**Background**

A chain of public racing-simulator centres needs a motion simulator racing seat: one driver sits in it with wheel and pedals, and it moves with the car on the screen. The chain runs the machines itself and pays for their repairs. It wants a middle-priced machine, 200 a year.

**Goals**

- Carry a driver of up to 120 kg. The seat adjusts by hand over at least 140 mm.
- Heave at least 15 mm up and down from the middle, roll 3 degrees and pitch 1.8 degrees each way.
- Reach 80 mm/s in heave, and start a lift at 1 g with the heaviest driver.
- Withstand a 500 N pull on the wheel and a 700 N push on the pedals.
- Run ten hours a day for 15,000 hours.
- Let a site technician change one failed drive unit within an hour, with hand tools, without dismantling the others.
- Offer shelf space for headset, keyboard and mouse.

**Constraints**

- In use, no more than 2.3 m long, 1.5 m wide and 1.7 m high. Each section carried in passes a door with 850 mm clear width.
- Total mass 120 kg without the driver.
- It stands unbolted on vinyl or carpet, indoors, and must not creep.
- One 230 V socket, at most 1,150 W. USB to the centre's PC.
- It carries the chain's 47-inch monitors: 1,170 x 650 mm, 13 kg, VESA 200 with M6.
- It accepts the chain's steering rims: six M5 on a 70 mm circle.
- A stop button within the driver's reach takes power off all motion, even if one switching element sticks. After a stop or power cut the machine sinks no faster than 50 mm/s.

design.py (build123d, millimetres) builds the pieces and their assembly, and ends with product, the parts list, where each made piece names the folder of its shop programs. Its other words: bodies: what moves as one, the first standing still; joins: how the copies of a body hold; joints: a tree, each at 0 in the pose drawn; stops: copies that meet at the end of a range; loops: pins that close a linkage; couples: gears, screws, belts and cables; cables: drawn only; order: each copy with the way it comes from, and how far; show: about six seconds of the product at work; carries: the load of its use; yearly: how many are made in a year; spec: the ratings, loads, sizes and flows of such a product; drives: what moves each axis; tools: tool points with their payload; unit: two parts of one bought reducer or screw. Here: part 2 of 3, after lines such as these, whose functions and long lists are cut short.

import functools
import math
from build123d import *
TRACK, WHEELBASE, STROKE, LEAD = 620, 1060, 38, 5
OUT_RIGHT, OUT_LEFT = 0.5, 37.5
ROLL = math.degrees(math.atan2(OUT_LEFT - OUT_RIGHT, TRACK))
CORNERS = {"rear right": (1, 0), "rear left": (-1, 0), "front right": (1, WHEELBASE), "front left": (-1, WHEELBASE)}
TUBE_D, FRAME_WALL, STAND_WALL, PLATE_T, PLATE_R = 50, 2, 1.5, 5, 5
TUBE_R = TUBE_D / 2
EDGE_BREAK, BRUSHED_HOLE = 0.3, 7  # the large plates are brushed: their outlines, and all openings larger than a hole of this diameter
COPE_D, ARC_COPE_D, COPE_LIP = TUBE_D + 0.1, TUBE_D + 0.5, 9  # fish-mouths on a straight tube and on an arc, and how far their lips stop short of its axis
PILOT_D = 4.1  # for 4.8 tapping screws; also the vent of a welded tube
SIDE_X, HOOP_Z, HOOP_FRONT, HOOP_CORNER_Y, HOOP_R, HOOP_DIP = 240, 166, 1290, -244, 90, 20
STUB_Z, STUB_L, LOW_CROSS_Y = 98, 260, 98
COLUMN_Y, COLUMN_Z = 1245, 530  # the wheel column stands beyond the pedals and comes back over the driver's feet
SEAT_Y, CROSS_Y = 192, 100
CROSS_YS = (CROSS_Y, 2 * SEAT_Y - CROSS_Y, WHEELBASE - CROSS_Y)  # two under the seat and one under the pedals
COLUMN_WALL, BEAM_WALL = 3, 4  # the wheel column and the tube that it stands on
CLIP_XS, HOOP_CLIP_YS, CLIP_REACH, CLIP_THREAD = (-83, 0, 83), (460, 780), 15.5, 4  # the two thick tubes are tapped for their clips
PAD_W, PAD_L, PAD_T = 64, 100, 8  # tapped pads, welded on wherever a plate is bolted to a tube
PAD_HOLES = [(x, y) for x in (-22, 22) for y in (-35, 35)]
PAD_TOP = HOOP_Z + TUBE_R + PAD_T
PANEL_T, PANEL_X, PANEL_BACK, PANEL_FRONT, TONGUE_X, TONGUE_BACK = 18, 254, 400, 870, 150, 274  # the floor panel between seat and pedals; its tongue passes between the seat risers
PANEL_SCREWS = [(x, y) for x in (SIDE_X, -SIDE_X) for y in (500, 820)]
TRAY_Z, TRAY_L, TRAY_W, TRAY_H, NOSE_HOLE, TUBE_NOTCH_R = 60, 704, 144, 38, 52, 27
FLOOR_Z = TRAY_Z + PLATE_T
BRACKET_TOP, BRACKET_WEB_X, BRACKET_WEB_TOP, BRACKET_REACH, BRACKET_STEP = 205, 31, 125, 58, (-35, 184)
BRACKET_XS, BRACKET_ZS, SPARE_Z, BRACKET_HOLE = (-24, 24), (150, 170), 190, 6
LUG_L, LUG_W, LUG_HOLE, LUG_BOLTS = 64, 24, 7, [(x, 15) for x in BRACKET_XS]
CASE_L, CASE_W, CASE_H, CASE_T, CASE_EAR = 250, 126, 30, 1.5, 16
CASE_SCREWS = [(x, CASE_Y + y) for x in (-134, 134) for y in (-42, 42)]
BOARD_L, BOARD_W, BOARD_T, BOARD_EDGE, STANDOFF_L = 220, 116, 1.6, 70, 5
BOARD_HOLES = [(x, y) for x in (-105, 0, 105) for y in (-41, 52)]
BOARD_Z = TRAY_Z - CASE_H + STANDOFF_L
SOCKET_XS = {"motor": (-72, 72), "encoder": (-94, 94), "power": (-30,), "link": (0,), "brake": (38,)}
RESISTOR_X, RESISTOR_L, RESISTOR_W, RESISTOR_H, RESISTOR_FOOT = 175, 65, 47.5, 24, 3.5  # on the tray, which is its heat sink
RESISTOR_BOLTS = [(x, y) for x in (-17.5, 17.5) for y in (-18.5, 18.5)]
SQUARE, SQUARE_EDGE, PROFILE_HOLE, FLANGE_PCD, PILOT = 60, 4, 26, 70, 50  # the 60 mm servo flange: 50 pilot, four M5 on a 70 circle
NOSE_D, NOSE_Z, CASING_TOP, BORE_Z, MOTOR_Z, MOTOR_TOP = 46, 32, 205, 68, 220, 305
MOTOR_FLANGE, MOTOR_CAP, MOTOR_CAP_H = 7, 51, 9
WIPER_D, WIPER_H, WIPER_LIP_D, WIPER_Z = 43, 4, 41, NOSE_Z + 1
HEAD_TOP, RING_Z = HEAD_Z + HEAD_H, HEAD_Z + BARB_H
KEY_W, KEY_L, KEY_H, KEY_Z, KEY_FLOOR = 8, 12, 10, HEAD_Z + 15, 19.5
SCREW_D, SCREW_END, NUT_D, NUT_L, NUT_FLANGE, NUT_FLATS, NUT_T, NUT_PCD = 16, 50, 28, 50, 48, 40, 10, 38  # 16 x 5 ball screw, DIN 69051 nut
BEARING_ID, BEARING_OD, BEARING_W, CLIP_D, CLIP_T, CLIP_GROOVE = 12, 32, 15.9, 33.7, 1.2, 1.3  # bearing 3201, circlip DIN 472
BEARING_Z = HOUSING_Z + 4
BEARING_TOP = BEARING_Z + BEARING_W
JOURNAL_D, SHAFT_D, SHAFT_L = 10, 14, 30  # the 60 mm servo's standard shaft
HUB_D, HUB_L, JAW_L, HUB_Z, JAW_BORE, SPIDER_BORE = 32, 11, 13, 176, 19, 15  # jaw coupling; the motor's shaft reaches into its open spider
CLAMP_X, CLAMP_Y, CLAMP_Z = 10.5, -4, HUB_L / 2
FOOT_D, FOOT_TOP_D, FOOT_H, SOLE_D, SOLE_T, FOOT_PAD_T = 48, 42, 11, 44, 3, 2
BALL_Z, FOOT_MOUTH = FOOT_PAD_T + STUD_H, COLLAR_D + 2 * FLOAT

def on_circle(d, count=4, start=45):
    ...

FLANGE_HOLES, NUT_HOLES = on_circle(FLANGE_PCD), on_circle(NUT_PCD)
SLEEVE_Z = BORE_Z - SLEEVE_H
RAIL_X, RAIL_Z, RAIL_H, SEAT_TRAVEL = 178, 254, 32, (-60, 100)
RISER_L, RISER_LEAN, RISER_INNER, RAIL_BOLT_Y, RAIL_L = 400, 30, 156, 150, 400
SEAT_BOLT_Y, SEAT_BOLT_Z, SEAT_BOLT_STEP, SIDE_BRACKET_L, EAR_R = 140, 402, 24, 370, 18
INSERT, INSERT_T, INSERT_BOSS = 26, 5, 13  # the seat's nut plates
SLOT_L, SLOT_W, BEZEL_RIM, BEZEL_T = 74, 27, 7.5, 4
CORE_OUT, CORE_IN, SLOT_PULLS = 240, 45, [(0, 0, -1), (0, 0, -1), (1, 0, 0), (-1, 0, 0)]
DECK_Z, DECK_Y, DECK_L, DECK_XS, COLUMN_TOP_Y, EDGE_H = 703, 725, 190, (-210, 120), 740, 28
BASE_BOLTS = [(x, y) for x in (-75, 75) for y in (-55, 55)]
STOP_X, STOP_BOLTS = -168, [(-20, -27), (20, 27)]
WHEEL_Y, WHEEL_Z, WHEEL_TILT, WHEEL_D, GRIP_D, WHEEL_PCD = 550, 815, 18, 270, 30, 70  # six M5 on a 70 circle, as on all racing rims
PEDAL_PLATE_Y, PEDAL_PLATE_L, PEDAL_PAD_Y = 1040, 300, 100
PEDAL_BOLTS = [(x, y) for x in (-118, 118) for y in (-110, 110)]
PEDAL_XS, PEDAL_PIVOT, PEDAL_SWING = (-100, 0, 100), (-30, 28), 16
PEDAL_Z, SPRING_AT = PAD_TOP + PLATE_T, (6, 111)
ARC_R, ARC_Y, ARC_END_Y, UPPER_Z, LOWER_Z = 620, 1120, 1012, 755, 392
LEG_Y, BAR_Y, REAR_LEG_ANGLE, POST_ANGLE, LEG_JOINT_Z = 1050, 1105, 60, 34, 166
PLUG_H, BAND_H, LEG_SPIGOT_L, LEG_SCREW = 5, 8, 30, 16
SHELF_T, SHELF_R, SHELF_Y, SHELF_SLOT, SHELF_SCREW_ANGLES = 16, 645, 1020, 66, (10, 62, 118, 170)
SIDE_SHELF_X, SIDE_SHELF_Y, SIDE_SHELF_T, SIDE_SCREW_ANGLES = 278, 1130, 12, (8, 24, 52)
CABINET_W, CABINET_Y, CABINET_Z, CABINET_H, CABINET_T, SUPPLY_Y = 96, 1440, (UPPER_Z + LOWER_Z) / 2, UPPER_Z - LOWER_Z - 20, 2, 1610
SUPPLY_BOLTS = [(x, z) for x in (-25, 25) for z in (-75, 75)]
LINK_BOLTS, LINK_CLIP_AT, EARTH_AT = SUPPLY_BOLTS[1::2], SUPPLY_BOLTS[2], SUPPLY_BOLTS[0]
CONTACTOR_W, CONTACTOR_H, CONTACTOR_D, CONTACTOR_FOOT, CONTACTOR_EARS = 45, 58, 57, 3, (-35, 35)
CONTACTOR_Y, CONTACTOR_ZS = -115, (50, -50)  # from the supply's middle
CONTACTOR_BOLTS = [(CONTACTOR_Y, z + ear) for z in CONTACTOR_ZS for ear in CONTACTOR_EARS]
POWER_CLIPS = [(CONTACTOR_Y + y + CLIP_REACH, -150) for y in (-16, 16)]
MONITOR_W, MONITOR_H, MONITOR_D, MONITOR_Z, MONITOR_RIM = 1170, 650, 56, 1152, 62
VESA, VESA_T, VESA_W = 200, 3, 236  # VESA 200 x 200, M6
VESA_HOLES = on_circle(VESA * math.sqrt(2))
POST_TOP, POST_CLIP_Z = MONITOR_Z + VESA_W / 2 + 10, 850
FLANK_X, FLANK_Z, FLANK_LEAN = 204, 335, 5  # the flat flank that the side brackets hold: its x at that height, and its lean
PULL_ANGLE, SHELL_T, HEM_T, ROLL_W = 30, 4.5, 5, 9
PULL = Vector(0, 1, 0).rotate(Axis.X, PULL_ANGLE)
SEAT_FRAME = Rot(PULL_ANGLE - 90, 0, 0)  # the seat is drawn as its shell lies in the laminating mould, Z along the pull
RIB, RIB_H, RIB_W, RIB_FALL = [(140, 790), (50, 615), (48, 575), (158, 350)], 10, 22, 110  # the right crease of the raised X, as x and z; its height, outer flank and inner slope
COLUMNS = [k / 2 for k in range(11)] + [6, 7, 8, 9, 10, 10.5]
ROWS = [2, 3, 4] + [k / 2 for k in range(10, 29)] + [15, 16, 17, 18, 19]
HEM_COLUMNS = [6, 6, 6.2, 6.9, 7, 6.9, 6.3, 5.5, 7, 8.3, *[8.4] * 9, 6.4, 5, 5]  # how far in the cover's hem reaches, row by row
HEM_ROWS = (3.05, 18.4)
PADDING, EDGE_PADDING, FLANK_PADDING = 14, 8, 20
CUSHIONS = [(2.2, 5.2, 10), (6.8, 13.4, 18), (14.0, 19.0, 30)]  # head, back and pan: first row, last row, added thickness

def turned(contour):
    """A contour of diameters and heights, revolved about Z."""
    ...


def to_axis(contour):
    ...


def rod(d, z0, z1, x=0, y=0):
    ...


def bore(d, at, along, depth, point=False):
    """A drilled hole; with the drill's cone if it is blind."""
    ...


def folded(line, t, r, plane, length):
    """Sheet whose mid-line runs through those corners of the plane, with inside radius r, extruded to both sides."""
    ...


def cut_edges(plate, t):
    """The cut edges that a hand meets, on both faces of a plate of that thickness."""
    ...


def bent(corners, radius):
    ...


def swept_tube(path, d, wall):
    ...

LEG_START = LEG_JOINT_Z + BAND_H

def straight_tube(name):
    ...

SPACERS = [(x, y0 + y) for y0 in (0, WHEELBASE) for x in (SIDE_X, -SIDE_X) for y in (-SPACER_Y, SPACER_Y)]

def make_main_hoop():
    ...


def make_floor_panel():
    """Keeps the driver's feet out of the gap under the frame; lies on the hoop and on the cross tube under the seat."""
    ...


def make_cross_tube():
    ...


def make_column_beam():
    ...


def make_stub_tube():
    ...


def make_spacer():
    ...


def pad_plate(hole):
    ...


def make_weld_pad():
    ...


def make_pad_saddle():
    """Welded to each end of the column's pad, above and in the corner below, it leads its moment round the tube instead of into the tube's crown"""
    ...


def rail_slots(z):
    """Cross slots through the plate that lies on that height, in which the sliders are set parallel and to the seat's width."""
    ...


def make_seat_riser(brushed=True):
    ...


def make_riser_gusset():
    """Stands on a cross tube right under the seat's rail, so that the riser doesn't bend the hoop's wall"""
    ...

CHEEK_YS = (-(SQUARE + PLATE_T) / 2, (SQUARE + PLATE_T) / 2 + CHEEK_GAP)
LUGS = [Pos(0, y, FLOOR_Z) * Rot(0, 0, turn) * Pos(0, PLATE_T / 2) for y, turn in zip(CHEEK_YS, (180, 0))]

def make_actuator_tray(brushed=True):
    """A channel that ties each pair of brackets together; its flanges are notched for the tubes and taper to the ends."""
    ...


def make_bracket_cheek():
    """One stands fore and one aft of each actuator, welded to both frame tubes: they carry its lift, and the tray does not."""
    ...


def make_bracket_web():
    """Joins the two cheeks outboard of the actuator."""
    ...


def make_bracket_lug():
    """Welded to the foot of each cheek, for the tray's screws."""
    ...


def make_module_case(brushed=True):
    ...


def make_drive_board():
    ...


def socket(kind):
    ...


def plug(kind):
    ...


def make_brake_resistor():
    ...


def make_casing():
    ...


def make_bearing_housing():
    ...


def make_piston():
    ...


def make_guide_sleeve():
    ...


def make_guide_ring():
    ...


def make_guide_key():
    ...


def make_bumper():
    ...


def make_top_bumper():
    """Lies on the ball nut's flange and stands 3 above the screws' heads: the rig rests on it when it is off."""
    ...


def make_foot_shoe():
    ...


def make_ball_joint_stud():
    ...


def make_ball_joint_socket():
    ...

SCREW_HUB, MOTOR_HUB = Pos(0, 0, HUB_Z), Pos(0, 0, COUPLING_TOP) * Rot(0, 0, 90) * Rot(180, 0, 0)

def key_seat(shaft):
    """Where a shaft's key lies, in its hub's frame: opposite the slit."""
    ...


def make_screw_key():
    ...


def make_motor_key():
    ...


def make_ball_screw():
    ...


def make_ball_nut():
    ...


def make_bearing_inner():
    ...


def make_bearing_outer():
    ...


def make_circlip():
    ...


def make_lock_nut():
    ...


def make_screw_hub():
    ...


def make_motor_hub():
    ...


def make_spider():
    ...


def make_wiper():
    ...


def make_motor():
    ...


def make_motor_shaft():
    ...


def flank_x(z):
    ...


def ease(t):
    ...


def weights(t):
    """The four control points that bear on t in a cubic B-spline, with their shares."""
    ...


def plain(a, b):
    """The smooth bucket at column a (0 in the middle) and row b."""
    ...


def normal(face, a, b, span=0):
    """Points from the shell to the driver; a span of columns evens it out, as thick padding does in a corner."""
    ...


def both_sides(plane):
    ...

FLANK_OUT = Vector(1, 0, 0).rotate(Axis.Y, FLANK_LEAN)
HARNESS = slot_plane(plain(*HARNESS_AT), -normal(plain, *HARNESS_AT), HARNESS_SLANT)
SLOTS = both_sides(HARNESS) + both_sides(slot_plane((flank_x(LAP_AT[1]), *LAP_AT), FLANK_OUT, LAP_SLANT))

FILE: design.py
SEAT_BOLTS = [p for y in (-SEAT_BOLT_Y, SEAT_BOLT_Y) for p in both_sides(Plane((flank_x(SEAT_BOLT_Z), SEAT_Y + y, SEAT_BOLT_Z), (0, 1, 0), FLANK_OUT))]


def landed(a, b):
    """The bucket with a flat land round each harness slot."""
    x, y, z = plain(a, b)
    if b < 8:
        off = Vector(abs(x), y, z) - HARNESS.origin
        reach = math.hypot(max(abs(off.dot(HARNESS.x_dir)) - (SLOT_L - SLOT_W) / 2, 0), off.dot(HARNESS.y_dir))
        y -= off.dot(HARNESS.z_dir) / HARNESS.z_dir.Y * ease(1 - (reach - SLOT_W / 2) / 40)
    return x, y, z


def ribbed(a, b):
    """The shell's outer face, with the raised X."""
    x, y, z = landed(a, b)
    if abs(a) < 5 and b < 14.5:
        gaps, across = [], math.hypot(x, RIB_W)
        for (x0, z0), (x1, z1) in zip(RIB, RIB[1:]):
            f = min(max(((across - x0) * (x1 - x0) + (z - z0) * (z1 - z0)) / ((x1 - x0) ** 2 + (z1 - z0) ** 2), 0), 1)
            beyond = across - x0 - f * (x1 - x0)
            gaps.append(math.copysign(math.hypot(beyond, z - z0 - f * (z1 - z0)), beyond))
        gap = min(gaps, key=abs)
        y -= RIB_H * ease(1 - gap / RIB_W if gap > 0 else 1 + gap / RIB_FALL) * ease((RIB[0][1] - z) / 90) * ease((z - RIB[-1][1]) / 50)
    return x, y, z


def trimmed(a, b):
    """Draws the first and last rows in toward the lips, which rounds the shell's four corners."""
    drop = lambda row, start, run: 0.6 * (max(abs(plain(a, row)[0]) - start, 0) / run) ** 2
    return a, b + drop(ROWS[0], 50, 70) * max(1 - (b - ROWS[0]) / 2, 0) ** 2 - drop(ROWS[-1], 160, 75) * max(1 - (ROWS[-1] - b) / 2, 0) ** 2


def nearness(a, b):
    """1 at the rim, 0 well inside it."""
    return max(ease((abs(a) - 8.5) / 2), ease(ROWS[0] + 1 - b), ease(b - ROWS[-1] + 1))


def layer(face, a, b, depth=0):
    """The point so deep inside a face, in the seat's own frame. Toward the rim the wall turns into the pull, with draft."""
    near, spot = nearness(a, b), trimmed(a, b)
    p = Vector(face(*spot))
    if depth:
        n = normal(face, *spot, min(max(depth - SHELL_T, 0) / 9, 1.4) * (1 - near))
        drawn = PULL - Vector(p.X, 0, (p.Z - 700) / 2).normalized() * 0.04
        p += (n * (1 - near) + drawn * (near / max(n.dot(drawn), 0.5))) * depth
    return Vector(p.X, p.Y * PULL.Z - p.Z * PULL.Y, p.Y * PULL.Y + p.Z * PULL.Z)


def thirds(knots):
    return [a + (b - a) * k / 3 for a, b in zip(knots, knots[1:]) for k in range(3)] + [knots[-1]]


def poles(p):
    """The Bezier poles of the cubic through four evenly spaced points."""
    return [p[0], (p[0] * -5 + p[1] * 18 - p[2] * 9 + p[3] * 2) / 6, (p[0] * 2 - p[1] * 9 + p[2] * 18 - p[3] * 5) / 6, p[3]]


def quilt(grid):
    """Bicubic patches through a grid of points, four by four to a patch."""
    return [Face.make_bezier_surface([poles(c) for c in zip(*(poles(row[i:i + 4]) for row in grid[j:j + 4]))]) for j in range(0, len(grid) - 1, 3) for i in range(0, len(grid[0]) - 1, 3)]


def band(first, second):
    """Ruled patches between two runs of points."""
    return [Face.make_bezier_surface([poles(first[i:i + 4]), poles(second[i:i + 4])]) for i in range(0, len(first) - 1, 3)]


def border(grid):
    return grid[0] + [row[-1] for row in grid[1:-1]] + grid[-1][::-1] + [row[0] for row in grid[-2::-1]]


def sewn(faces):
    return Solid(Shell(faces)).fix()


def mirrored(half):
    return [Vector(-p.X, p.Y, p.Z) for p in half[:0:-1]] + half


def seat_grid(face, depth):
    return [mirrored([layer(face, a, b, depth(a, b)) for a in thirds(COLUMNS)]) for b in thirds(ROWS)]


def padding(a, b):
    cushion = sum(t * ease((b - b0) / 1.3) * ease((b1 - b) / 1.0) for b0, b1, t in CUSHIONS) * ease((4.8 - abs(a)) / 1.3)
    foam = PADDING + (EDGE_PADDING - PADDING) * max(nearness(a, b), ease((b - 15) / 2))
    flank = ease((abs(a) - 5) / 1.3) * ease(b - 12) * (1 - nearness(a, b))  # over the nut plates, at hips and thighs
    return SHELL_T + foam + (FLANK_PADDING - foam) * flank + cushion


def shell_faces():
    return seat_grid(ribbed, lambda a, b: 0), seat_grid(ribbed, lambda a, b: SHELL_T)


def liner_faces():
    return seat_grid(landed, lambda a, b: SHELL_T), seat_grid(landed, padding)


def slot_core(k):
    """The opening of a belt slot, in the seat's own frame: along the pull for the harness, across it for the lap belt."""
    land, pull, grow = Plane(SEAT_FRAME.inverse() * SLOTS[k].offset(-SHELL_T / 2).location), Vector(SLOT_PULLS[k]), 2 * CORE_OUT * math.tan(math.radians(1)) + 1
    with BuildPart() as core:
        with BuildSketch(Plane(land.origin + pull * CORE_OUT, land.x_dir - pull * land.x_dir.dot(pull), pull)) as outline:
            SlotOverall(SLOT_L + grow, SLOT_W + grow)
        extrude(outline.sketch, -CORE_OUT - CORE_IN, taper=1)
    return core.part


def make_seat_shell():
    """Glass-fibre laminate, with the nut plates bonded in."""
    back, front = shell_faces()
    holes = [SEAT_FRAME.inverse() * p.location * rod(INSERT_BOSS + 0.2, -SHELL_T - 3, 3) for p in SEAT_BOLTS]
    return sewn(quilt(back) + quilt(front) + band(border(back), border(front))).cut(*map(slot_core, range(len(SLOTS))), *holes)


def make_seat_liner():
    """The sewn cloth cover on its foam, with head, back and pan cushions."""
    back, front = liner_faces()
    pockets = [SEAT_FRAME.inverse() * p.location * Box(INSERT + 2, INSERT + 2, 2 * (SHELL_T + INSERT_T) + 1) for p in SEAT_BOLTS]
    return sewn(quilt(back) + quilt(front) + band(border(back), border(front))).cut(*map(slot_core, range(len(SLOTS))), *pockets)


def hem_column(b):
    return sum(share * HEM_COLUMNS[j] for j, share in weights(b))


def hem_faces():
    """Closed rings round the seat: on the shell from the hem out to the rim; from the liner's edge over the roll; from the roll back to the hem."""
    edge = COLUMNS[-1]
    hem_row = lambda a, b: b + (HEM_ROWS[0] - ROWS[0] + 0.3 * (a / edge) ** 2) * max(1 - (b - ROWS[0]) / 3.5, 0) ** 2 - (ROWS[-1] - HEM_ROWS[1]) * max(1 - (ROWS[-1] - b) / 2, 0) ** 2
    rim = [(a, ROWS[0]) for a in thirds(COLUMNS)] + [(edge, b) for b in thirds(ROWS)[1:-1]] + [(a, ROWS[-1]) for a in thirds(COLUMNS)[::-1]]
    hem = [(hem_column(b) * math.tanh(a / 5) / math.tanh(edge / 5), hem_row(a, b)) for a, b in rim]
    run = lambda f, depth: [layer(ribbed, a0 + (a1 - a0) * f, b0 + (b1 - b0) * f, depth) for (a0, b0), (a1, b1) in zip(hem, rim)]
    shares = thirds([0, 0.35, 0.6, 0.8, 1])
    base, back = [run(f, 0) for f in shares], [run(f, -HEM_T * (0.6 + 0.4 * ease(4 * f))) for f in shares]
    around = mirrored(base[-1])[len(rim) - 5:] + [Vector(-p.X, p.Y, p.Z) for p in base[-1][-2:-6:-1]]
    outs = [Vector(q.Y - p.Y, p.X - q.X).normalized() for p, q in zip(around, around[8:])]
    top = [Vector(p.X, p.Y, layer(landed, a, b, padding(a, b)).Z) + out * 0.2 for p, out, (a, b) in zip(base[-1], outs, rim)]
    roll = lambda t: [(p + q) / 2 + (p - q) / 2 * math.cos(t) + out * ROLL_W * math.sin(t) for p, q, out in zip(top, back[-1], outs)]
    crown, under = [roll(t) for t in thirds([0, math.pi / 2])], [roll(t) for t in thirds([math.pi / 2, math.pi])]
    closed = lambda rings: [half + [Vector(-p.X, p.Y, p.Z) for p in half[-2::-1]] for half in rings]
    return closed(base), closed(crown), closed(under + back[-2::-1])


def make_seat_hem():
    """The padded edge of the cover, which wraps the rim."""
    base, crown, back = hem_faces()
    return sewn(quilt(base) + band(base[-1], crown[0]) + quilt(crown) + quilt(back) + band(back[-1], base[0]))


BEZEL_DEEP, BEZEL_WALL = SHELL_T, 2
BEZEL_HOLE = [(-BEZEL_DEEP, -BEZEL_WALL - 0.2), (1, -BEZEL_WALL), (BEZEL_T, -0.5)]


def slot_loft(sections):
    """A body through slot outlines, each given by its height and how far it stands outside the shell's opening."""
    with BuildPart() as body:
        outlines = []
        for z, grow in sections:
            with BuildSketch(Plane.XY.offset(z)) as outline:
                SlotOverall(SLOT_L + 2 * grow, SLOT_W + 2 * grow)
            outlines.append(outline.sketch)
        loft(outlines, ruled=True)
    return body.part


def make_slot_bezel():
    with BuildPart() as bezel:
        add(slot_loft([(0, BEZEL_RIM), (BEZEL_T, BEZEL_RIM - 0.3)]))
        fillet(bezel.faces().sort_by(Axis.Z)[-1].edges(), 3)
        add(slot_loft([(-BEZEL_DEEP, -0.4), (0, 0)]))
        add(slot_loft(BEZEL_HOLE), mode=Mode.SUBTRACT)
    return bezel.part


def make_seat_insert():
    with BuildPart() as insert:
        with BuildSketch():
            RectangleRounded(INSERT, INSERT, 5)
        extrude(amount=INSERT_T)
        add(rod(INSERT_BOSS, INSERT_T, INSERT_T + SHELL_T))
        add(rod(8, 0, INSERT_T + SHELL_T), mode=Mode.SUBTRACT)
    return insert.part


SIDE_BRACKET_Z = RAIL_Z + RAIL_H


def make_side_bracket(brushed=True):
    mid = lambda z: (flank_x(z) + PLATE_T / 2 / math.cos(math.radians(FLANK_LEAN)), z)
    low, top, half = SIDE_BRACKET_Z + PLATE_T / 2, SEAT_BOLT_Z + EAR_R, SIDE_BRACKET_L / 2
    face = Plane((flank_x(SEAT_BOLT_Z), 0, SEAT_BOLT_Z), (0, 1, 0), FLANK_OUT)
    with BuildPart() as bracket:
        add(folded([(RISER_INNER, low), mid(low), mid(top + 10)], PLATE_T, PLATE_R, Plane.XZ, SIDE_BRACKET_L))
        with BuildSketch(face) as waste:  # two ears, with a dip between them
            ear = [(half + 10, -70), (half, -70), (SEAT_BOLT_Y + EAR_R, EAR_R), (SEAT_BOLT_Y - EAR_R - 10, EAR_R), (50, -32)]
            Polygon((half + 10, 60), *ear, *[(-y, z) for y, z in ear[::-1]], (-half - 10, 60), align=None)
            fillet([v for v in waste.sketch_local.vertices() if abs(v.X) < half - 1], 14)
            with Locations(*[(side * SEAT_BOLT_Y, -k * SEAT_BOLT_STEP) for side in (-1, 1) for k in range(4)], *[(side * 55, -k * SEAT_BOLT_STEP - 10) for side in (-1, 1) for k in (2, 3)]):
                Circle(4.5)
        extrude(amount=PLATE_T, mode=Mode.SUBTRACT)
        add(rail_slots(SIDE_BRACKET_Z), mode=Mode.SUBTRACT)
        if brushed:
            chamfer(cut_edges(bracket.part, PLATE_T), EDGE_BREAK)
    return bracket.part


def make_slider_rail():
    with BuildPart() as rail:
        Box(40, RAIL_L, 20, align=(Align.CENTER, Align.CENTER, Align.MIN))
        with BuildSketch(Plane.XZ):
            Polygon((-16, 10), (16, 10), (16, 16), (8, 16), (8, 20), (-8, 20), (-8, 16), (-16, 16), align=None)
        extrude(amount=RAIL_L, both=True, mode=Mode.SUBTRACT)
        add([rod(8, 0, 10, 0, y) for y in (-RAIL_BOLT_Y, RAIL_BOLT_Y)], mode=Mode.SUBTRACT)
    return rail.part


RUNNER_L = 380


def make_slider_runner():
    with BuildPart() as runner:
        with BuildSketch(Plane.XZ):
            half = [(15.9, 10.05), (15.9, 15.9), (7.9, 15.9), (7.9, 21), (17, 21), (17, RAIL_H)]
            Polygon(*half, *[(-x, z) for x, z in half[::-1]], align=None)
        extrude(amount=RUNNER_L / 2, both=True)
        add([rod(8, RAIL_H - 10, RAIL_H, 0, y) for y in (-RAIL_BOLT_Y, RAIL_BOLT_Y)], mode=Mode.SUBTRACT)
    return runner.part


def make_release_bar():
    half = [(RAIL_X, RUNNER_L / 2, 26.5), (RAIL_X, RUNNER_L / 2 + 28, 26.5), (RAIL_X, RUNNER_L / 2 + 55, 72)]
    return swept_tube(bent(half + [(-x, y, z) for x, y, z in half[::-1]], 18), 10, 1.5)


# ================================================================ Wheel and pedals
COLUMN_FOOT_Z = PAD_TOP + PAD_T
COLUMN_LINE = [(0, COLUMN_Y, COLUMN_FOOT_Z), (0, COLUMN_Y, COLUMN_Z), (0, COLUMN_TOP_Y, COLUMN_Z), (0, COLUMN_TOP_Y, DECK_Z - PLATE_T)]
COLUMN_PATH, COLUMN_CLIP_RUNS = bent(COLUMN_LINE, HOOP_R), (120, 470, 590)
COLUMN_HOLES = [Plane(COLUMN_PATH @ f - Vector(TUBE_R, 0, 0), (COLUMN_PATH % f).cross(Vector(-1, 0, 0)), (-1, 0, 0)) for f in (run / COLUMN_PATH.length for run in COLUMN_CLIP_RUNS)]


def make_wheel_column():
    with BuildPart() as column:
        add(swept_tube(COLUMN_PATH, TUBE_D, COLUMN_WALL))
        add([bore(CLIP_THREAD, hole.origin, -hole.z_dir, TUBE_R) for hole in COLUMN_HOLES], mode=Mode.SUBTRACT)
    return column.part


def make_column_foot():
    return pad_plate(9)


def edged_plate(width, length, edge_width):
    """A plate, top face at z = 0, whose front and rear edges are folded down."""
    y = length / 2 + PLATE_R + PLATE_T / 2 + 3
    with BuildPart() as plate:
        add(folded([(-y, -EDGE_H), (-y, -PLATE_T / 2), (y, -PLATE_T / 2), (y, -EDGE_H)], PLATE_T, PLATE_R, Plane.YZ, edge_width))
        with BuildSketch():
            RectangleRounded(width, length, 10)
        extrude(amount=-PLATE_T)
    return plate.part


def make_wheel_deck(brushed=True):
    with BuildPart() as deck:
        with Locations((sum(DECK_XS) / 2, 0)):
            add(edged_plate(DECK_XS[1] - DECK_XS[0], DECK_L, DECK_XS[1] - DECK_XS[0] - 30))
        with BuildSketch():
            with Locations(*BASE_BOLTS):
                SlotOverall(36, 6.6, rotation=90)
            with Locations(*[(STOP_X + x, y) for x, y in STOP_BOLTS]):
                Circle(2.5)
        extrude(amount=-PLATE_T, mode=Mode.SUBTRACT)
        if brushed:
            chamfer(cut_edges(deck.part, PLATE_T), EDGE_BREAK)
    return deck.part


PEDAL_PADS = [(x, y) for x in (SIDE_X, -SIDE_X) for y in (-PEDAL_PAD_Y, PEDAL_PAD_Y)]
PEDAL_PLATE_BOLTS = [(x + hx, y + hy) for x, y in PEDAL_PADS for hx, hy in PAD_HOLES if hx * x < 0]


def make_pedal_plate(brushed=True):
    with BuildPart() as plate:
        add(edged_plate(2 * SIDE_X + 30, PEDAL_PLATE_L, 2 * (SIDE_X - PAD_W / 2) - 10))
        with BuildSketch():
            with Locations(*PEDAL_PLATE_BOLTS):
                Circle(4.5)
            with Locations(*PEDAL_BOLTS):
                SlotOverall(56, 6.6, rotation=90)
            RectangleRounded(180, 220, 30)
        extrude(amount=-PLATE_T, mode=Mode.SUBTRACT)
        if brushed:
            chamfer(cut_edges(plate.part, PLATE_T), EDGE_BREAK)
    return plate.part


WHEEL_ON_DECK = Pos(0, WHEEL_Y - DECK_Y, WHEEL_Z - DECK_Z) * Rot(90 - WHEEL_TILT, 0, 0)


def make_wheel_base():
    with BuildPart() as base:
        with BuildSketch(Plane.YZ) as side:
            Polygon((-92, 0), (95, 0), (95, 70), (20, 128), (-78, 138), (-108, 44), align=None)
            fillet([v for v in side.sketch_local.vertices() if v.Y > 1], 22)
        extrude(amount=105, both=True)
        fillet([e for e in base.edges() if abs(e.center().X) > 104 and e.center().Z > 1], 16)
        add([rod(6, 0, 12, x, y) for x, y in BASE_BOLTS], mode=Mode.SUBTRACT)
        add(WHEEL_ON_DECK * rod(40.1, -150, 0), mode=Mode.SUBTRACT)
    return base.part


def make_wheel_shaft():
    with BuildPart() as shaft:
        add(turned(to_axis([(84, -4), (84, -16), (52, -34), (52, -70), (40, -70), (40, -149.95)])))
        add([rod(5, -15, -4, x, y) for x, y in on_circle(WHEEL_PCD, 6, 30)], mode=Mode.SUBTRACT)
    return shaft.part


GRIP_R = (WHEEL_D - GRIP_D) / 2


def make_wheel_spokes():
    with BuildPart() as spokes:
        with BuildSketch() as plan:
            Circle(48)
            Rectangle(WHEEL_D, 40)
            Rectangle(36, WHEEL_D / 2, align=(Align.CENTER, Align.MAX))
            Circle(GRIP_R, mode=Mode.INTERSECT)
            fillet([v for v in plan.vertices() if abs(Vector(v).length - 48) < 0.01], 14)
            with Locations(*on_circle(WHEEL_PCD, 6, 30)):
                Circle(2.75, mode=Mode.SUBTRACT)
            with Locations((-76, 0), (76, 0), (0, -76)):
                Circle(9, mode=Mode.SUBTRACT)
        extrude(amount=-4)
        add(turned([(0, 0), (52, 0), (50, 8), (44, 10), (0, 10)]))
    return spokes.part


def make_wheel_rim():
    with BuildPart() as rim:
        Torus(GRIP_R, GRIP_D / 2)
        add(make_wheel_spokes(), mode=Mode.SUBTRACT)
    return rim.part


def make_wheel_button():
    return turned(to_axis([(13, 0), (13, 3), (10, 3), (10, 6), (8, 7)]))


def make_pedal_base():
    with BuildPart() as base:
        with BuildSketch(Plane.YZ) as side:
            Polygon((-140, 0), (135, 0), (135, 60), (105, 98), (30, 98), (0, 46), (-50, 46), (-70, 18), (-140, 14), align=None)
            fillet([v for v in side.sketch_local.vertices() if v.Y > 1], 10)
        extrude(amount=135, both=True)
        with Locations(*[(x, PEDAL_PIVOT[0] + 3, 14) for x in PEDAL_XS]):
            Box(20.2, 40, 60, align=(Align.CENTER, Align.CENTER, Align.MIN), mode=Mode.SUBTRACT)
        add([bore(8.1, (x - 18, *PEDAL_PIVOT), (1, 0, 0), 36) for x in PEDAL_XS], mode=Mode.SUBTRACT)
        add([rod(6, 0, 11, x, y) for x, y in PEDAL_BOLTS], mode=Mode.SUBTRACT)
    return base.part


def make_pedal():
    """Drawn about its pivot."""
    with BuildPart() as pedal:
        with BuildSketch(Plane.YZ):
            SlotCenterPoint((0, 65), (0, 0), 16)
        extrude(amount=10, both=True)
        add(bore(8, (-17.9, 0, 0), (1, 0, 0), 35.8))
        with BuildSketch(Plane.XZ.offset(7)):
            with Locations((0, 125)):
                RectangleRounded(54, 80, 14)
                with GridLocations(36, 22, 2, 3):
                    Circle(4.5, mode=Mode.SUBTRACT)
        extrude(amount=5)
    return pedal.part


def make_pedal_spring():
    """The spring's can, on the base behind the pedal; the linkage is inside the bought set."""
    return bore(26, (0, 0, 0), (0, 1, 0), 70)


def make_stop_box():
    """On the wheel deck, at the driver's left hand"""
    with BuildPart() as box:
        with BuildSketch():
            RectangleRounded(68, 68, 6)
        extrude(amount=53)
        fillet(box.faces().sort_by(Axis.Z)[-1].edges(), 4)
        add([rod(29.5, 53, 64), bore(18, (0, 30, 14), (0, 1, 0), 20)])
        add([rod(20.1, 45, 64), *[rod(4, 0, 11, x, y) for x, y in STOP_BOLTS]], mode=Mode.SUBTRACT)
    return box.part


def make_stop_button():
    return turned(to_axis([(20, 50), (20, 73), (40, 73), (40, 84), (32, 90), (12, 92)]))


# ================================================================ Stand
def on_arc(angle, side=1):
    return side * ARC_R * math.cos(math.radians(angle)), ARC_Y + ARC_R * math.sin(math.radians(angle))


SHELF_SCREWS = [on_arc(a) for a in SHELF_SCREW_ANGLES]
SIDE_SCREWS = [on_arc(a, side) for side in (1, -1) for a in SIDE_SCREW_ANGLES]


def arc_path(end_y):
    with BuildLine(mode=Mode.PRIVATE) as path:
        Line((ARC_R, end_y), on_arc(0))
        ThreePointArc(on_arc(0), on_arc(90), on_arc(180))
        Line(on_arc(180), (-ARC_R, end_y))
    return path.wire()


def stand_arc(end_y, screws):
    with BuildPart() as arc:
        add(swept_tube(arc_path(end_y), TUBE_D, STAND_WALL))
        add([rod(PILOT_D, 0, TUBE_D, x, y) for x, y in screws], mode=Mode.SUBTRACT)
    return arc.part


def make_upper_arc():
    return stand_arc(ARC_END_Y, SHELF_SCREWS)


def make_lower_arc():
    with BuildPart() as arc:
        add(stand_arc(LEG_Y + COPE_LIP, SIDE_SCREWS))
        add([rod(COPE_D, -TUBE_D, TUBE_D, x, LEG_Y) for x in (-ARC_R, ARC_R)], mode=Mode.SUBTRACT)
    return arc.part


def make_foot_tube():
    return straight_tube("foot tube")


def make_front_leg():
    return straight_tube("front leg")


def make_rear_leg():
    return straight_tube("rear leg")


def make_stand_post():
    return straight_tube("stand post")


def make_stand_bar():
    return straight_tube("stand bar")


def make_monitor_post():
    return straight_tube("monitor post")


LEG_SPIGOT_D, LEG_BORE = TUBE_D - 2 * STAND_WALL - 0.4, 25
CONNECTOR_HALF = [(LEG_SPIGOT_D - 2, BAND_H / 2 + LEG_SPIGOT_L), (LEG_SPIGOT_D, BAND_H / 2 + LEG_SPIGOT_L - 1), (LEG_SPIGOT_D, BAND_H / 2), (TUBE_D, BAND_H / 2)]
CONNECTOR_ZS = (-BAND_H / 2 - LEG_SCREW, BAND_H / 2 + LEG_SCREW)


def make_leg_connector():
    with BuildPart() as connector:
        add(turned(to_axis(CONNECTOR_HALF + [(d, -z) for d, z in CONNECTOR_HALF[::-1]])))
        add([rod(LEG_BORE, -TUBE_D, TUBE_D), *[bore(5, (0, 0, z), (1, 0, 0), TUBE_R) for z in CONNECTOR_ZS]], mode=Mode.SUBTRACT)
    return connector.part


def make_top_shelf():
    with BuildPart() as shelf:
        with BuildSketch() as plan:
            with Locations((0, ARC_Y)):
                Circle(SHELF_R)
                Rectangle(2 * SHELF_R, 2 * SHELF_R, align=(Align.CENTER, Align.MAX))
            with Locations((0, SHELF_Y)):
                Rectangle(3 * SHELF_R, 2 * SHELF_R, align=(Align.CENTER, Align.MAX), mode=Mode.SUBTRACT)
            with Locations((0, SHELF_Y)):
                SlotCenterToCenter(2 * (BAR_Y + 15 - SHELF_Y), SHELF_SLOT, rotation=90, mode=Mode.SUBTRACT)
            fillet(plan.vertices().group_by(Axis.Y)[0], 12)
            with Locations(*SHELF_SCREWS):
                Circle(2.75, mode=Mode.SUBTRACT)
        extrude(amount=SHELF_T)
    return shelf.part


def make_side_shelf():
    with BuildPart() as shelf:
        with BuildSketch() as plan:
            with Locations((0, ARC_Y)):
                Circle(ARC_R + 20)
            with Locations((SIDE_SHELF_X, SIDE_SHELF_Y)):
                Rectangle(ARC_R, ARC_R, align=Align.MIN, mode=Mode.INTERSECT)
            x, y = on_arc(POST_ANGLE)
            SlotCenterPoint((x + (x - 0) / 20, y + (y - ARC_Y) / 20), (x, y), SHELF_SLOT, mode=Mode.SUBTRACT)
            fillet([v for v in plan.vertices() if min(abs(v.X - SIDE_SHELF_X), abs(v.Y - SIDE_SHELF_Y)) < 0.01], 15)
            with Locations(*SIDE_SCREWS[:len(SIDE_SCREW_ANGLES)]):
                Circle(2.75, mode=Mode.SUBTRACT)
        extrude(amount=SIDE_SHELF_T)
    return shelf.part


CABINET_END = ARC_Y + math.sqrt(ARC_R**2 - ((CABINET_W - CABINET_T) / 2) ** 2)


def make_cabinet_side(brushed=True):
    """Half of the cabinet that hangs between the two arcs and is open at the back."""
    x, y = CABINET_W / 2 - CABINET_T / 2, CABINET_Y + CABINET_T / 2
    with BuildPart() as side:
        add(folded([(0, y), (x, y), (x, CABINET_END)], CABINET_T, CABINET_T, Plane.XY, CABINET_H))
        with BuildSketch(Plane.YZ):
            with Locations(*[(CABINET_END, z - CABINET_Z) for z in (LOWER_Z, UPPER_Z)]):
                Circle(ARC_COPE_D / 2)
            with Locations(*[(SUPPLY_Y + y, -z) for y, z in SUPPLY_BOLTS + CONTACTOR_BOLTS + POWER_CLIPS]):
                Circle(2.25)
        extrude(amount=CABINET_W, mode=Mode.SUBTRACT)
        if brushed:
            chamfer(cut_edges(side.part, CABINET_T), EDGE_BREAK)
    return side.part


def make_monitor_plate():
    with BuildPart() as plate:
        with BuildSketch():
            RectangleRounded(VESA_W, VESA_W, 15)
            with Locations(*VESA_HOLES):
                Circle(3.3, mode=Mode.SUBTRACT)
            with GridLocations(130, 0, 2, 1):
                RectangleRounded(56, 140, 15, mode=Mode.SUBTRACT)
        extrude(amount=VESA_T)
    return plate.part


def make_monitor():
    """Its back lies on z = 0, its face looks along +z."""
    with BuildPart() as monitor:
        with BuildSketch():
            RectangleRounded(MONITOR_W - 260, MONITOR_H - 160, 30)
        with BuildSketch(Plane.XY.offset(MONITOR_D - 30)):
            RectangleRounded(MONITOR_W - 40, MONITOR_H - 40, 10)
        loft()
        with BuildSketch(Plane.XY.offset(MONITOR_D - 30)):
            RectangleRounded(MONITOR_W, MONITOR_H, 8)
            with Locations((0, -MONITOR_H / 2)):
                RectangleRounded(360, 22, 6)
        extrude(amount=30)
        chamfer(monitor.faces().sort_by(Axis.Z)[-1].edges(), 3)
        with Locations((0, 0, MONITOR_D)):
            Box(MONITOR_W - 2 * MONITOR_RIM, MONITOR_H - 2 * MONITOR_RIM, 16, mode=Mode.SUBTRACT)
        add([rod(6, 0, 12, x, y) for x, y in VESA_HOLES], mode=Mode.SUBTRACT)
    return monitor.part


def make_screen():
    with BuildPart() as screen:
        with BuildSketch(Plane.XY.offset(MONITOR_D - 8)):
            Rectangle(MONITOR_W - 2 * MONITOR_RIM - 3, MONITOR_H - 2 * MONITOR_RIM - 3)
        extrude(amount=3)
    return screen.part


def boxed_unit(width, height, depth, bolts):
    """A cased unit whose back lies on z = 0."""
    with BuildPart() as unit:
        with BuildSketch():
            RectangleRounded(width, height, 4)
        extrude(amount=depth)
        add([rod(4, 0, 7, x, y) for x, y in bolts], mode=Mode.SUBTRACT)
    return unit.part


SUPPLY_W, SUPPLY_H, SUPPLY_D, LINK_W, LINK_H, LINK_D = 124, 295, 41, 90, 60, 28


def make_power_supply():
    """In the cabinet"""
    with BuildPart() as supply:
        add(boxed_unit(SUPPLY_W, SUPPLY_H, SUPPLY_D, SUPPLY_BOLTS))
        with Locations(*[(x, 0, SUPPLY_D) for x in range(-48, 37, 12)]):
            Box(6, SUPPLY_H, 8, mode=Mode.SUBTRACT)
        with Locations((SUPPLY_W / 2, 0, SUPPLY_D / 2)):  # IEC 60320 C14 inlet
            Box(34, 24.5, 16.5, mode=Mode.SUBTRACT)
    return supply.part


def make_link_box():
    """In the cabinet"""
    with BuildPart() as box:
        with Locations((0, LINK_BOLTS[0][1])):
            add(boxed_unit(LINK_W, LINK_H, LINK_D, [(x, 0) for x, _ in LINK_BOLTS]))
    return box.part


def make_contactor():
    """In the cabinet"""
    with BuildPart() as contactor:
        with BuildSketch():
            RectangleRounded(CONTACTOR_W, 2 * CONTACTOR_EARS[1] + 12, 4)
            with Locations(*[(0, y) for y in CONTACTOR_EARS]):
                Circle(2.25, mode=Mode.SUBTRACT)
        extrude(amount=CONTACTOR_FOOT)
        for height, depth in ((CONTACTOR_H, CONTACTOR_D - 12), (CONTACTOR_H / 2, CONTACTOR_D)):
            Box(CONTACTOR_W, height, depth, align=(Align.CENTER, Align.CENTER, Align.MIN))
    return contactor.part


# ================================================================ Standard parts
NUT_H, WASHER_T, TAG_T, LOCK_T = 3.2, 1.6, 0.8, 0.5
HEADS = {("ISO4762", 3): (5.5, 3, 2.5), ("ISO4762", 5): (8.5, 5, 4), ("ISO7380", 3): (5.7, 1.65, 2), ("ISO7380", 4): (7.6, 2.2, 2.5), ("ISO7380", 5): (9.5, 2.75, 3),
         ("ISO7380", 6): (10.5, 3.3, 4), ("ISO7380", 8): (14, 4.4, 5), ("TAPPING", 4.8): (9.1, 4, 3), ("ISO10642", 3): (6.72, 1.86, 2)}  # across, high, socket


@functools.cache
def screw(standard, d, length):
    across, high, key = HEADS[standard, d]
    head = {"ISO4762": [(across, high * 0.9), (across * 0.9, high)], "TAPPING": [(across, high * 0.58), (across * 0.67, high)]}.get(standard, [(across, high * 0.15), (across * 0.9, high * 0.4), (across * 0.68, high * 0.75), (across * 0.45, high)])
    tip = [(1, -length), (d, 0.8 * d - length)] if standard == "TAPPING" else [(d * 0.8, -length), (d, 0.1 * d - length)]
    with BuildPart() as body:
        add(turned(to_axis([*tip, (d, 0), (across, 0), *head])))
        with BuildSketch(Plane.XY.offset(high)):
            RegularPolygon(key / 2, 6, major_radius=False)
        extrude(amount=-0.55 * high, mode=Mode.SUBTRACT)
    return body.part


def make_sole_screw():
    d, length = 3, 6
    across, high, key = HEADS["ISO10642", d]
    with BuildPart() as body:
        add(turned(to_axis([(d * 0.8, -length), (d, 0.1 * d - length), (d, -high), (across, 0)])))
        with BuildSketch():
            RegularPolygon(key / 2, 6, major_radius=False)
        extrude(amount=-0.6 * high, mode=Mode.SUBTRACT)
    return body.part


def make_standoff():
    return turned([(3, 0), (4.2, 0), (4.2, STANDOFF_L), (3, STANDOFF_L)])


def tube_plug(wall):
    """Its four ribs, 48.5 across when free, are drawn as they lie in the tube, bent back to its bore."""
    ribs = [(d, z) for k in range(4) for z0 in [-3 - 3.7 * k] for d, z in ((TUBE_D - 2 * wall - 2.4, z0), (TUBE_D - 2 * wall, z0), (TUBE_D - 2 * wall, z0 - 0.9), (TUBE_D - 2 * wall - 2.4, z0 - 0.9))]
    sleeve = TUBE_D - 2 * wall - 2.4
    return turned([(0, PLUG_H), (TUBE_D - 4, PLUG_H), (TUBE_D, PLUG_H - 2), (TUBE_D, 0), (sleeve, 0), *ribs, (sleeve, -17), (sleeve - 3.2, -17), (sleeve - 3.2, 0), (0, 0)])


def make_frame_plug():
    return tube_plug(FRAME_WALL)


def make_stand_plug():
    return tube_plug(STAND_WALL)


def make_nut():
    """ISO 4032 M4"""
    with BuildPart() as nut:
        with BuildSketch():
            RegularPolygon(3.5, 6, major_radius=False)
        extrude(amount=NUT_H)
        add(turned([(4, 0), (7, 0), (8.5, 0.6), (8.5, NUT_H - 0.6), (7, NUT_H), (4, NUT_H)]), mode=Mode.INTERSECT)
    return nut.part


def make_washer():
    """ISO 7089 M6"""
    return turned([(6.4, 0), (12, 0), (12, WASHER_T), (6.4, WASHER_T)])


def make_lock_washer():
    """Drawn pressed flat."""
    with BuildPart() as washer:
        add(turned([(4.3, 0), (8, 0), (8, LOCK_T), (4.3, LOCK_T)]))
        with PolarLocations(4, 8):
            Box(2, 1, 4 * LOCK_T, mode=Mode.SUBTRACT)
    return washer.part


def make_earth_tag():
    with BuildPart() as tag:
        with BuildSketch():
            Circle(4.25)
            Rectangle(3.4, 7.6, align=(Align.CENTER, Align.MIN))
            Circle(2.15, mode=Mode.SUBTRACT)
        extrude(amount=TAG_T)
        add(bore(4, (0, 7, 2), (0, 1, 0), 4.8) - bore(2.4, (0, 7, 2), (0, 1, 0), 4.8))
    return tag.part


CLIP_BORE, CLIP_BAND = 15, 1.4

def make_cable_clip():
    with BuildPart() as clip:
        with BuildSketch(Plane.XZ):
            with Locations((0, CLIP_BORE / 2 + CLIP_BAND)):
                Circle(CLIP_BORE / 2 + CLIP_BAND)
            Rectangle(CLIP_REACH + 6, 2 * CLIP_BAND, align=Align.MIN)
            with Locations((0, CLIP_BORE / 2 + CLIP_BAND)):
                Circle(CLIP_BORE / 2, mode=Mode.SUBTRACT)
        extrude(amount=6, both=True)
        add(rod(5.3, 0, 2 * CLIP_BAND, CLIP_REACH), mode=Mode.SUBTRACT)
    return clip.part


# ================================================================ Places
RIG = Pos(TRACK / 2, 0, BALL_Z) * Rot(0, ROLL, 0) * Pos(-TRACK / 2, 0, OUT_RIGHT - BALL_Z)
UP, DOWN, FORE, AFT, RIGHT, LEFT = (0, 0, 1), (0, 0, -1), (0, 1, 0), (0, -1, 0), (1, 0, 0), (-1, 0, 0)


def facing(at, way):
    """A place whose Z points that way."""
    return Plane(at, z_dir=way).location


def lying(at, along, mouth):
    """A straight tube's place: its length along one way, the axis of its fish-mouths along another."""
    return Plane(at, along, mouth).location


def spot(place, p=(0, 0, 0)):
    return list((place * Pos(*p)).position)


def way(place, v=UP):
    return list(Vector(spot(place, v)) - place.position)


def radial(angle, side):
    return Vector(side * math.cos(math.radians(angle)), math.sin(math.radians(angle)), 0)


OUTS = [OUT_RIGHT if side > 0 else OUT_LEFT for side, _ in CORNERS.values()]
ACTUATORS = [RIG * Pos(side * TRACK / 2, y) * Rot(0, 0, 90 - 90 * side) for side, y in CORNERS.values()]
PISTONS = [place * Pos(0, 0, -out) for place, out in zip(ACTUATORS, OUTS)]
FEET = [Pos(*spot(place, (0, 0, BALL_Z))[:2], FOOT_PAD_T) for place in PISTONS]
SCREW_HUBS, MOTOR_HUBS = [a * SCREW_HUB for a in ACTUATORS], [a * MOTOR_HUB for a in ACTUATORS]
TRAYS = [RIG, RIG * Pos(0, WHEELBASE) * Rot(0, 0, 180)]
SEAT_SIDES = [RIG * Pos(0, SEAT_Y) * Rot(0, 0, turn) for turn in (0, 180)]
DECK, PEDALS = RIG * Pos(0, DECK_Y, DECK_Z), RIG * Pos(0, PEDAL_PLATE_Y, PEDAL_Z)
WHEEL, COLUMN_PAD = DECK * WHEEL_ON_DECK, RIG * Pos(0, COLUMN_Y, PAD_TOP) * Rot(0, 0, 90)
CONTROL_SEATS = [place * facing((*p, -PLATE_T), DOWN) for place, bolts in ((DECK, BASE_BOLTS), (PEDALS, PEDAL_BOLTS)) for p in bolts]
CROSSINGS = [RIG * Pos(0, y, HOOP_Z) for y in CROSS_YS] + [RIG * Pos(0, -LOW_CROSS_Y, STUB_Z), RIG * Pos(0, WHEELBASE + LOW_CROSS_Y, STUB_Z) * Rot(0, 180, 0)]
BEAM = RIG * Pos(0, COLUMN_Y, HOOP_Z) * Rot(0, 180, 0)
SADDLES = [RIG * Plane((end * PAD_L / 2, COLUMN_Y, HOOP_Z), (0, end, 0), (end, 0, 0)).location for end in (-1, 1)]
BRACKET_LUGS = [a * lug for a in ACTUATORS for lug in LUGS]
RESISTORS = [tray * Pos(RESISTOR_X, 0, FLOOR_Z) for tray in TRAYS]
PORTS = {kind: [tray * Pos(x, BOARD_EDGE, BOARD_Z + BOARD_T) for tray in TRAYS for x in xs] for kind, xs in SOCKET_XS.items()}
LEGS = [(Vector(side * ARC_R, LEG_Y), Vector(-side, 0)) for side in (1, -1)] + [(Vector(*on_arc(REAR_LEG_ANGLE, side)), -radial(REAR_LEG_ANGLE, side)) for side in (1, -1)]  # where each stands, and where its screws look
SUPPLY = Plane((CABINET_T - CABINET_W / 2, SUPPLY_Y, CABINET_Z), FORE, RIGHT).location
LINK_BOX = Plane((CABINET_W / 2 - CABINET_T, SUPPLY_Y, CABINET_Z), AFT, LEFT).location
MONITOR = Plane((0, BAR_Y - TUBE_R - VESA_T, MONITOR_Z), RIGHT, AFT).location
clip_hole = lambda tube, k: tube * Pos(CLIP_XS[k] - CLIP_REACH, 0, -TUBE_R) * Rot(0, 180, 0)
CLIP_PILOTS = {"rear A": clip_hole(CROSSINGS[0], 0), "rear B": clip_hole(CROSSINGS[0], 2), "seat": clip_hole(CROSSINGS[1], 2),
               **{name: clip_hole(CROSSINGS[2], k) for k, name in enumerate(("front B", "front", "front A"))},
               "nose right": clip_hole(CROSSINGS[4], 0), "nose": clip_hole(CROSSINGS[4], 1),
               **{name: RIG * Plane((SIDE_X - TUBE_R, y, HOOP_Z), UP, LEFT).location for name, y in zip(("hoop rear", "hoop front"), HOOP_CLIP_YS)}}
CLIP_THREADS = {"beam": clip_hole(BEAM, 0), **{f"column {name}": RIG * hole.location for name, hole in zip(("foot", "bend", "head"), COLUMN_HOLES)}}
POST_PILOT, EARTH = Plane((0, BAR_Y + TUBE_R, POST_CLIP_Z), RIGHT, FORE).location, LINK_BOX * Pos(*EARTH_AT)
CABINET_CLIPS = {"front power": SUPPLY * Pos(*POWER_CLIPS[0]), "rear power": SUPPLY * Pos(*POWER_CLIPS[1]), "link": LINK_BOX * Pos(*LINK_CLIP_AT)}
CLIPS = {name: hole * Pos(-CLIP_REACH, 0) for name, hole in (CLIP_PILOTS | CLIP_THREADS | {"post": POST_PILOT} | CABINET_CLIPS).items()}
CONTACTOR_HOLES = [SUPPLY * Pos(*p) for p in CONTACTOR_BOLTS]


def upright(leg, z):
    return lying(leg[0] + Vector(0, 0, z), UP, leg[1].cross(Vector(UP)))


def copies(piece, places):
    return [place * piece for place in places]


if __name__ == "__main__":
    assembly = Compound(children=[
        Pos(0, 0, UPPER_Z) * make_upper_arc(),  # Upper arc-1
        Pos(0, 0, LOWER_Z) * make_lower_arc(),  # Lower arc-1
        *copies(make_front_leg(), [upright(leg, LEG_START) for leg in LEGS[:2]]),  # Front leg
        *copies(make_rear_leg(), [upright(leg, LEG_START) for leg in LEGS[2:]]),  # Rear leg
        *copies(make_stand_post(), [upright((Vector(*on_arc(POST_ANGLE, side)), radial(POST_ANGLE, side)), LOWER_Z) for side in (1, -1)]),  # Stand post
        lying((-ARC_R, BAR_Y, UPPER_Z), RIGHT, AFT) * make_stand_bar(),  # Stand bar-1
        lying((0, BAR_Y, UPPER_Z), UP, RIGHT) * make_monitor_post(),  # Monitor post-1
        MONITOR * Pos(0, 0, -VESA_T) * make_monitor_plate(),  # Monitor plate-1
        *copies(make_cabinet_side(), [Pos(0, 0, CABINET_Z) * Rot(0, turn, 0) for turn in (0, 180)]),  # Cabinet side
        *copies(make_leg_connector(), [Plane(at + Vector(0, 0, LEG_JOINT_Z + BAND_H / 2), look, UP).location for at, look in LEGS]),  # Leg connector
        *copies(make_foot_tube(), [upright(leg, PLUG_H) for leg in LEGS]),  # Foot tube
        *copies(screw("ISO7380", 5, 12), [facing(at + look * TUBE_R + Vector(0, 0, LEG_JOINT_Z + BAND_H / 2 + z), look) for z in CONNECTOR_ZS for at, look in LEGS]),  # Leg screw
        *copies(make_stand_plug(), [facing(at + Vector(0, 0, PLUG_H), DOWN) for at, _ in LEGS] + [facing((x, ARC_END_Y, UPPER_Z), AFT) for x in (ARC_R, -ARC_R)] + [Pos(0, BAR_Y, POST_TOP)]),  # Stand plug
        Pos(0, 0, UPPER_Z + TUBE_R) * make_top_shelf(),  # Top shelf-1
        *copies(make_side_shelf(), [Pos(0, 0, LOWER_Z + TUBE_R), Pos(0, 0, LOWER_Z + TUBE_R + SIDE_SHELF_T) * Rot(0, 180, 0)]),  # Side shelf
        *copies(screw("TAPPING", 4.8, 25), [Pos(*p, UPPER_Z + TUBE_R + SHELF_T) for p in SHELF_SCREWS] + [Pos(*p, LOWER_Z + TUBE_R + SIDE_SHELF_T) for p in SIDE_SCREWS]),  # Shelf screw
        MONITOR * make_monitor(),  # Monitor-1
        MONITOR * make_screen(),  # Screen-1
        *copies(screw("ISO7380", 6, 12), [MONITOR * facing((*p, -VESA_T), DOWN) for p in VESA_HOLES]),  # Monitor screw
        SUPPLY * make_power_supply(),  # Power supply-1
        LINK_BOX * make_link_box(),  # Link box-1
        *copies(make_contactor(), [SUPPLY * Pos(CONTACTOR_Y, z) for z in CONTACTOR_ZS]),  # Contactor
        *copies(screw("ISO7380", 4, 8), [place * facing((*p, -CABINET_T), DOWN) for place, bolts in ((SUPPLY, SUPPLY_BOLTS), (LINK_BOX, LINK_BOLTS)) for p in bolts]),  # Cabinet screw
        *copies(screw("ISO7380", 4, 10), [hole * facing((0, 0, -CABINET_T), DOWN) for hole in [*CABINET_CLIPS.values(), EARTH, *CONTACTOR_HOLES]]),  # Cabinet bolt
        *copies(make_nut(), [hole * Pos(0, 0, 2 * CLIP_BAND) for hole in CABINET_CLIPS.values()] + [EARTH, EARTH * Pos(0, 0, NUT_H + TAG_T + LOCK_T)] + [hole * Pos(0, 0, CONTACTOR_FOOT) for hole in CONTACTOR_HOLES]),  # Cabinet nut
        EARTH * Pos(0, 0, NUT_H) * make_earth_tag(),  # Earth tag-1
        EARTH * Pos(0, 0, NUT_H + TAG_T) * make_lock_washer(),  # Lock washer-1

        RIG * Pos(0, 0, HOOP_Z) * make_main_hoop(),  # Main hoop-1
        *copies(make_cross_tube(), [tube * lying((-SIDE_X, 0, 0), RIGHT, AFT) for tube in CROSSINGS]),  # Cross tube
        BEAM * lying((-SIDE_X, 0, 0), RIGHT, AFT) * make_column_beam(),  # Column beam-1
        *copies(make_stub_tube(), [RIG * lying((side * SIDE_X, y - STUB_L / 2, STUB_Z), FORE, UP) for side, y in CORNERS.values()]),  # Stub tube
        *copies(make_spacer(), [RIG * Pos(*p, STUB_Z + TUBE_R) for p in SPACERS]),  # Spacer
        *copies(make_weld_pad(), [PEDALS * Pos(*p, -PLATE_T - PAD_T) for p in PEDAL_PADS] + [COLUMN_PAD * Pos(0, 0, -PAD_T)]),  # Weld pad
        *copies(make_pad_saddle(), SADDLES),  # Pad saddle
        *copies(make_seat_riser(), SEAT_SIDES),  # Seat riser
        *copies(make_riser_gusset(), [side * Plane.XZ.offset(SEAT_Y - y - PLATE_T / 2).location for side in SEAT_SIDES for y in CROSS_YS[:2]]),  # Riser gusset
        *copies(make_frame_plug(), [RIG * facing((side * SIDE_X, y + end * STUB_L / 2, STUB_Z), (0, end, 0)) for end in (-1, 1) for side, y in CORNERS.values()] + [RIG * facing((x, HOOP_FRONT, HOOP_Z), FORE) for x in (SIDE_X, -SIDE_X)]),  # Frame plug
        *copies(make_actuator_tray(), [tray * Pos(0, 0, TRAY_Z) for tray in TRAYS]),  # Actuator tray
        *copies(make_bracket_cheek(), [a * Plane.XZ.offset(-y - PLATE_T / 2).location for a in ACTUATORS for y in CHEEK_YS]),  # Bracket cheek
        *copies(make_bracket_web(), [a * Pos(BRACKET_WEB_X, -SQUARE / 2, FLOOR_Z) * Plane.YZ.location for a in ACTUATORS]),  # Bracket web
        *copies(make_bracket_lug(), BRACKET_LUGS),  # Bracket lug
        *copies(screw("ISO7380", 6, 14), [lug * Pos(*p, PLATE_T) for lug in BRACKET_LUGS for p in LUG_BOLTS]),  # Tray screw
        *copies(make_brake_resistor(), RESISTORS),  # Brake resistor
        *copies(screw("ISO7380", 4, 8), [place * Pos(*p, RESISTOR_FOOT) for place in RESISTORS for p in RESISTOR_BOLTS]),  # Resistor screw
        *copies(make_module_case(), [tray * Pos(0, 0, TRAY_Z - CASE_H) for tray in TRAYS]),  # Module case
        *copies(make_standoff(), [tray * Pos(*p, TRAY_Z - CASE_H) for tray in TRAYS for p in BOARD_HOLES]),  # Standoff
        *copies(make_drive_board(), [tray * Pos(0, 0, BOARD_Z) for tray in TRAYS]),  # Drive board
        *copies(socket("motor"), PORTS["motor"]),  # Motor socket
        *copies(plug("motor"), PORTS["motor"]),  # Motor plug
        *copies(socket("encoder"), PORTS["encoder"]),  # Encoder socket
        *copies(plug("encoder"), PORTS["encoder"]),  # Encoder plug
        *copies(socket("power"), PORTS["power"]),  # Power socket
        *copies(plug("power"), PORTS["power"]),  # Power plug
        *copies(socket("link"), PORTS["link"]),  # Link socket
        *copies(plug("link"), PORTS["link"]),  # Link plug
        *copies(socket("brake"), PORTS["brake"]),  # Brake socket
        *copies(plug("brake"), PORTS["brake"]),  # Brake plug
        *copies(screw("ISO7380", 3, 6), [tray * Pos(*p, BOARD_Z + BOARD_T) for tray in TRAYS for p in BOARD_HOLES]),  # Board screw
        *copies(screw("ISO7380", 4, 6), [tray * facing((*p, TRAY_Z - CASE_T), DOWN) for tray in TRAYS for p in CASE_SCREWS]),  # Case screw
        *copies(make_cable_clip(), CLIPS.values()),  # Cable clip
        *copies(screw("TAPPING", 4.8, 13), [hole * Pos(0, 0, 2 * CLIP_BAND) for hole in [*CLIP_PILOTS.values(), POST_PILOT]]),  # Clip screw
        *copies(screw("ISO7380", CLIP_THREAD, 8), [hole * Pos(0, 0, 2 * CLIP_BAND) for hole in CLIP_THREADS.values()]),  # Clip bolt
        RIG * Pos(0, 0, HOOP_Z + TUBE_R) * make_floor_panel(),  # Floor panel-1
        *copies(screw("TAPPING", 4.8, 25), [RIG * Pos(*p, HOOP_Z + TUBE_R + PANEL_T) for p in PANEL_SCREWS]),  # Panel screw

        *copies(make_casing(), ACTUATORS),  # Casing
        *copies(make_guide_sleeve(), [a * Pos(0, 0, SLEEVE_Z) for a in ACTUATORS]),  # Guide sleeve
        *copies(make_wiper(), [a * Pos(0, 0, WIPER_Z) for a in ACTUATORS]),  # Wiper
        *copies(make_bumper(), [a * Pos(0, 0, BORE_Z) for a in ACTUATORS]),  # Bumper
        *copies(make_bearing_housing(), ACTUATORS),  # Bearing housing
        *copies(make_bearing_outer(), [a * Pos(0, 0, BEARING_Z) for a in ACTUATORS]),  # Bearing outer ring
        *copies(make_bearing_inner(), [a * Pos(0, 0, BEARING_Z) for a in ACTUATORS]),  # Bearing inner ring
        *copies(make_circlip(), [a * Pos(0, 0, BEARING_Z - CLIP_T) for a in ACTUATORS]),  # Circlip
        *copies(make_ball_screw(), ACTUATORS),  # Ball screw
        *copies(make_lock_nut(), [a * Pos(0, 0, BEARING_TOP) for a in ACTUATORS]),  # Lock nut
        *copies(make_screw_key(), [hub * key_seat(JOURNAL_D) for hub in SCREW_HUBS]),  # Screw key
        *copies(make_motor_key(), [hub * key_seat(SHAFT_D) for hub in MOTOR_HUBS]),  # Motor key
        *copies(make_screw_hub(), SCREW_HUBS),  # Screw hub
        *copies(make_spider(), [hub * Pos(0, 0, HUB_L) for hub in SCREW_HUBS]),  # Spider
        *copies(make_motor_hub(), MOTOR_HUBS),  # Motor hub
        *copies(screw("ISO4762", 3, 10), [hub * facing((CLAMP_X, CLAMP_Y, CLAMP_Z), AFT) for hub in SCREW_HUBS + MOTOR_HUBS]),  # Hub screw
        *copies(make_motor(), ACTUATORS),  # Motor
        *copies(make_motor_shaft(), ACTUATORS),  # Motor shaft
        *copies(screw("ISO4762", 5, 35), [a * Pos(*p, MOTOR_Z + MOTOR_FLANGE) for a in ACTUATORS for p in FLANGE_HOLES]),  # Motor screw
        *copies(screw("ISO7380", 5, 14), [a * facing((x, -SQUARE / 2 - PLATE_T, z), AFT) for a in ACTUATORS for x in BRACKET_XS for z in BRACKET_ZS]),  # Bracket screw
        *copies(screw("ISO7380", 5, 16), [a * facing((*p, TRAY_Z), DOWN) for a in ACTUATORS for p in FLANGE_HOLES]),  # Casing screw
        *copies(make_piston(), PISTONS),  # Piston
        *copies(make_guide_ring(), [p * Pos(0, 0, RING_Z) * Rot(0, 0, 180) for p in PISTONS]),  # Guide ring
        *copies(make_guide_key(), [p * Plane((0, -KEY_FLOOR, KEY_Z), UP, AFT).location for p in PISTONS]),  # Guide key
        *copies(make_ball_nut(), PISTONS),  # Ball nut
        *copies(screw("ISO4762", 5, 20), [p * Pos(*hole, HEAD_TOP + NUT_T) for p in PISTONS for hole in NUT_HOLES]),  # Nut screw
        *copies(make_top_bumper(), [p * Pos(0, 0, HEAD_TOP + NUT_T) for p in PISTONS]),  # Top bumper
        *copies(make_ball_joint_socket(), PISTONS),  # Ball joint socket
        *copies(make_ball_joint_stud(), FEET),  # Ball joint stud
        *copies(make_foot_shoe(), [foot * Pos(0, 0, SOLE_T) for foot in FEET]),  # Foot shoe
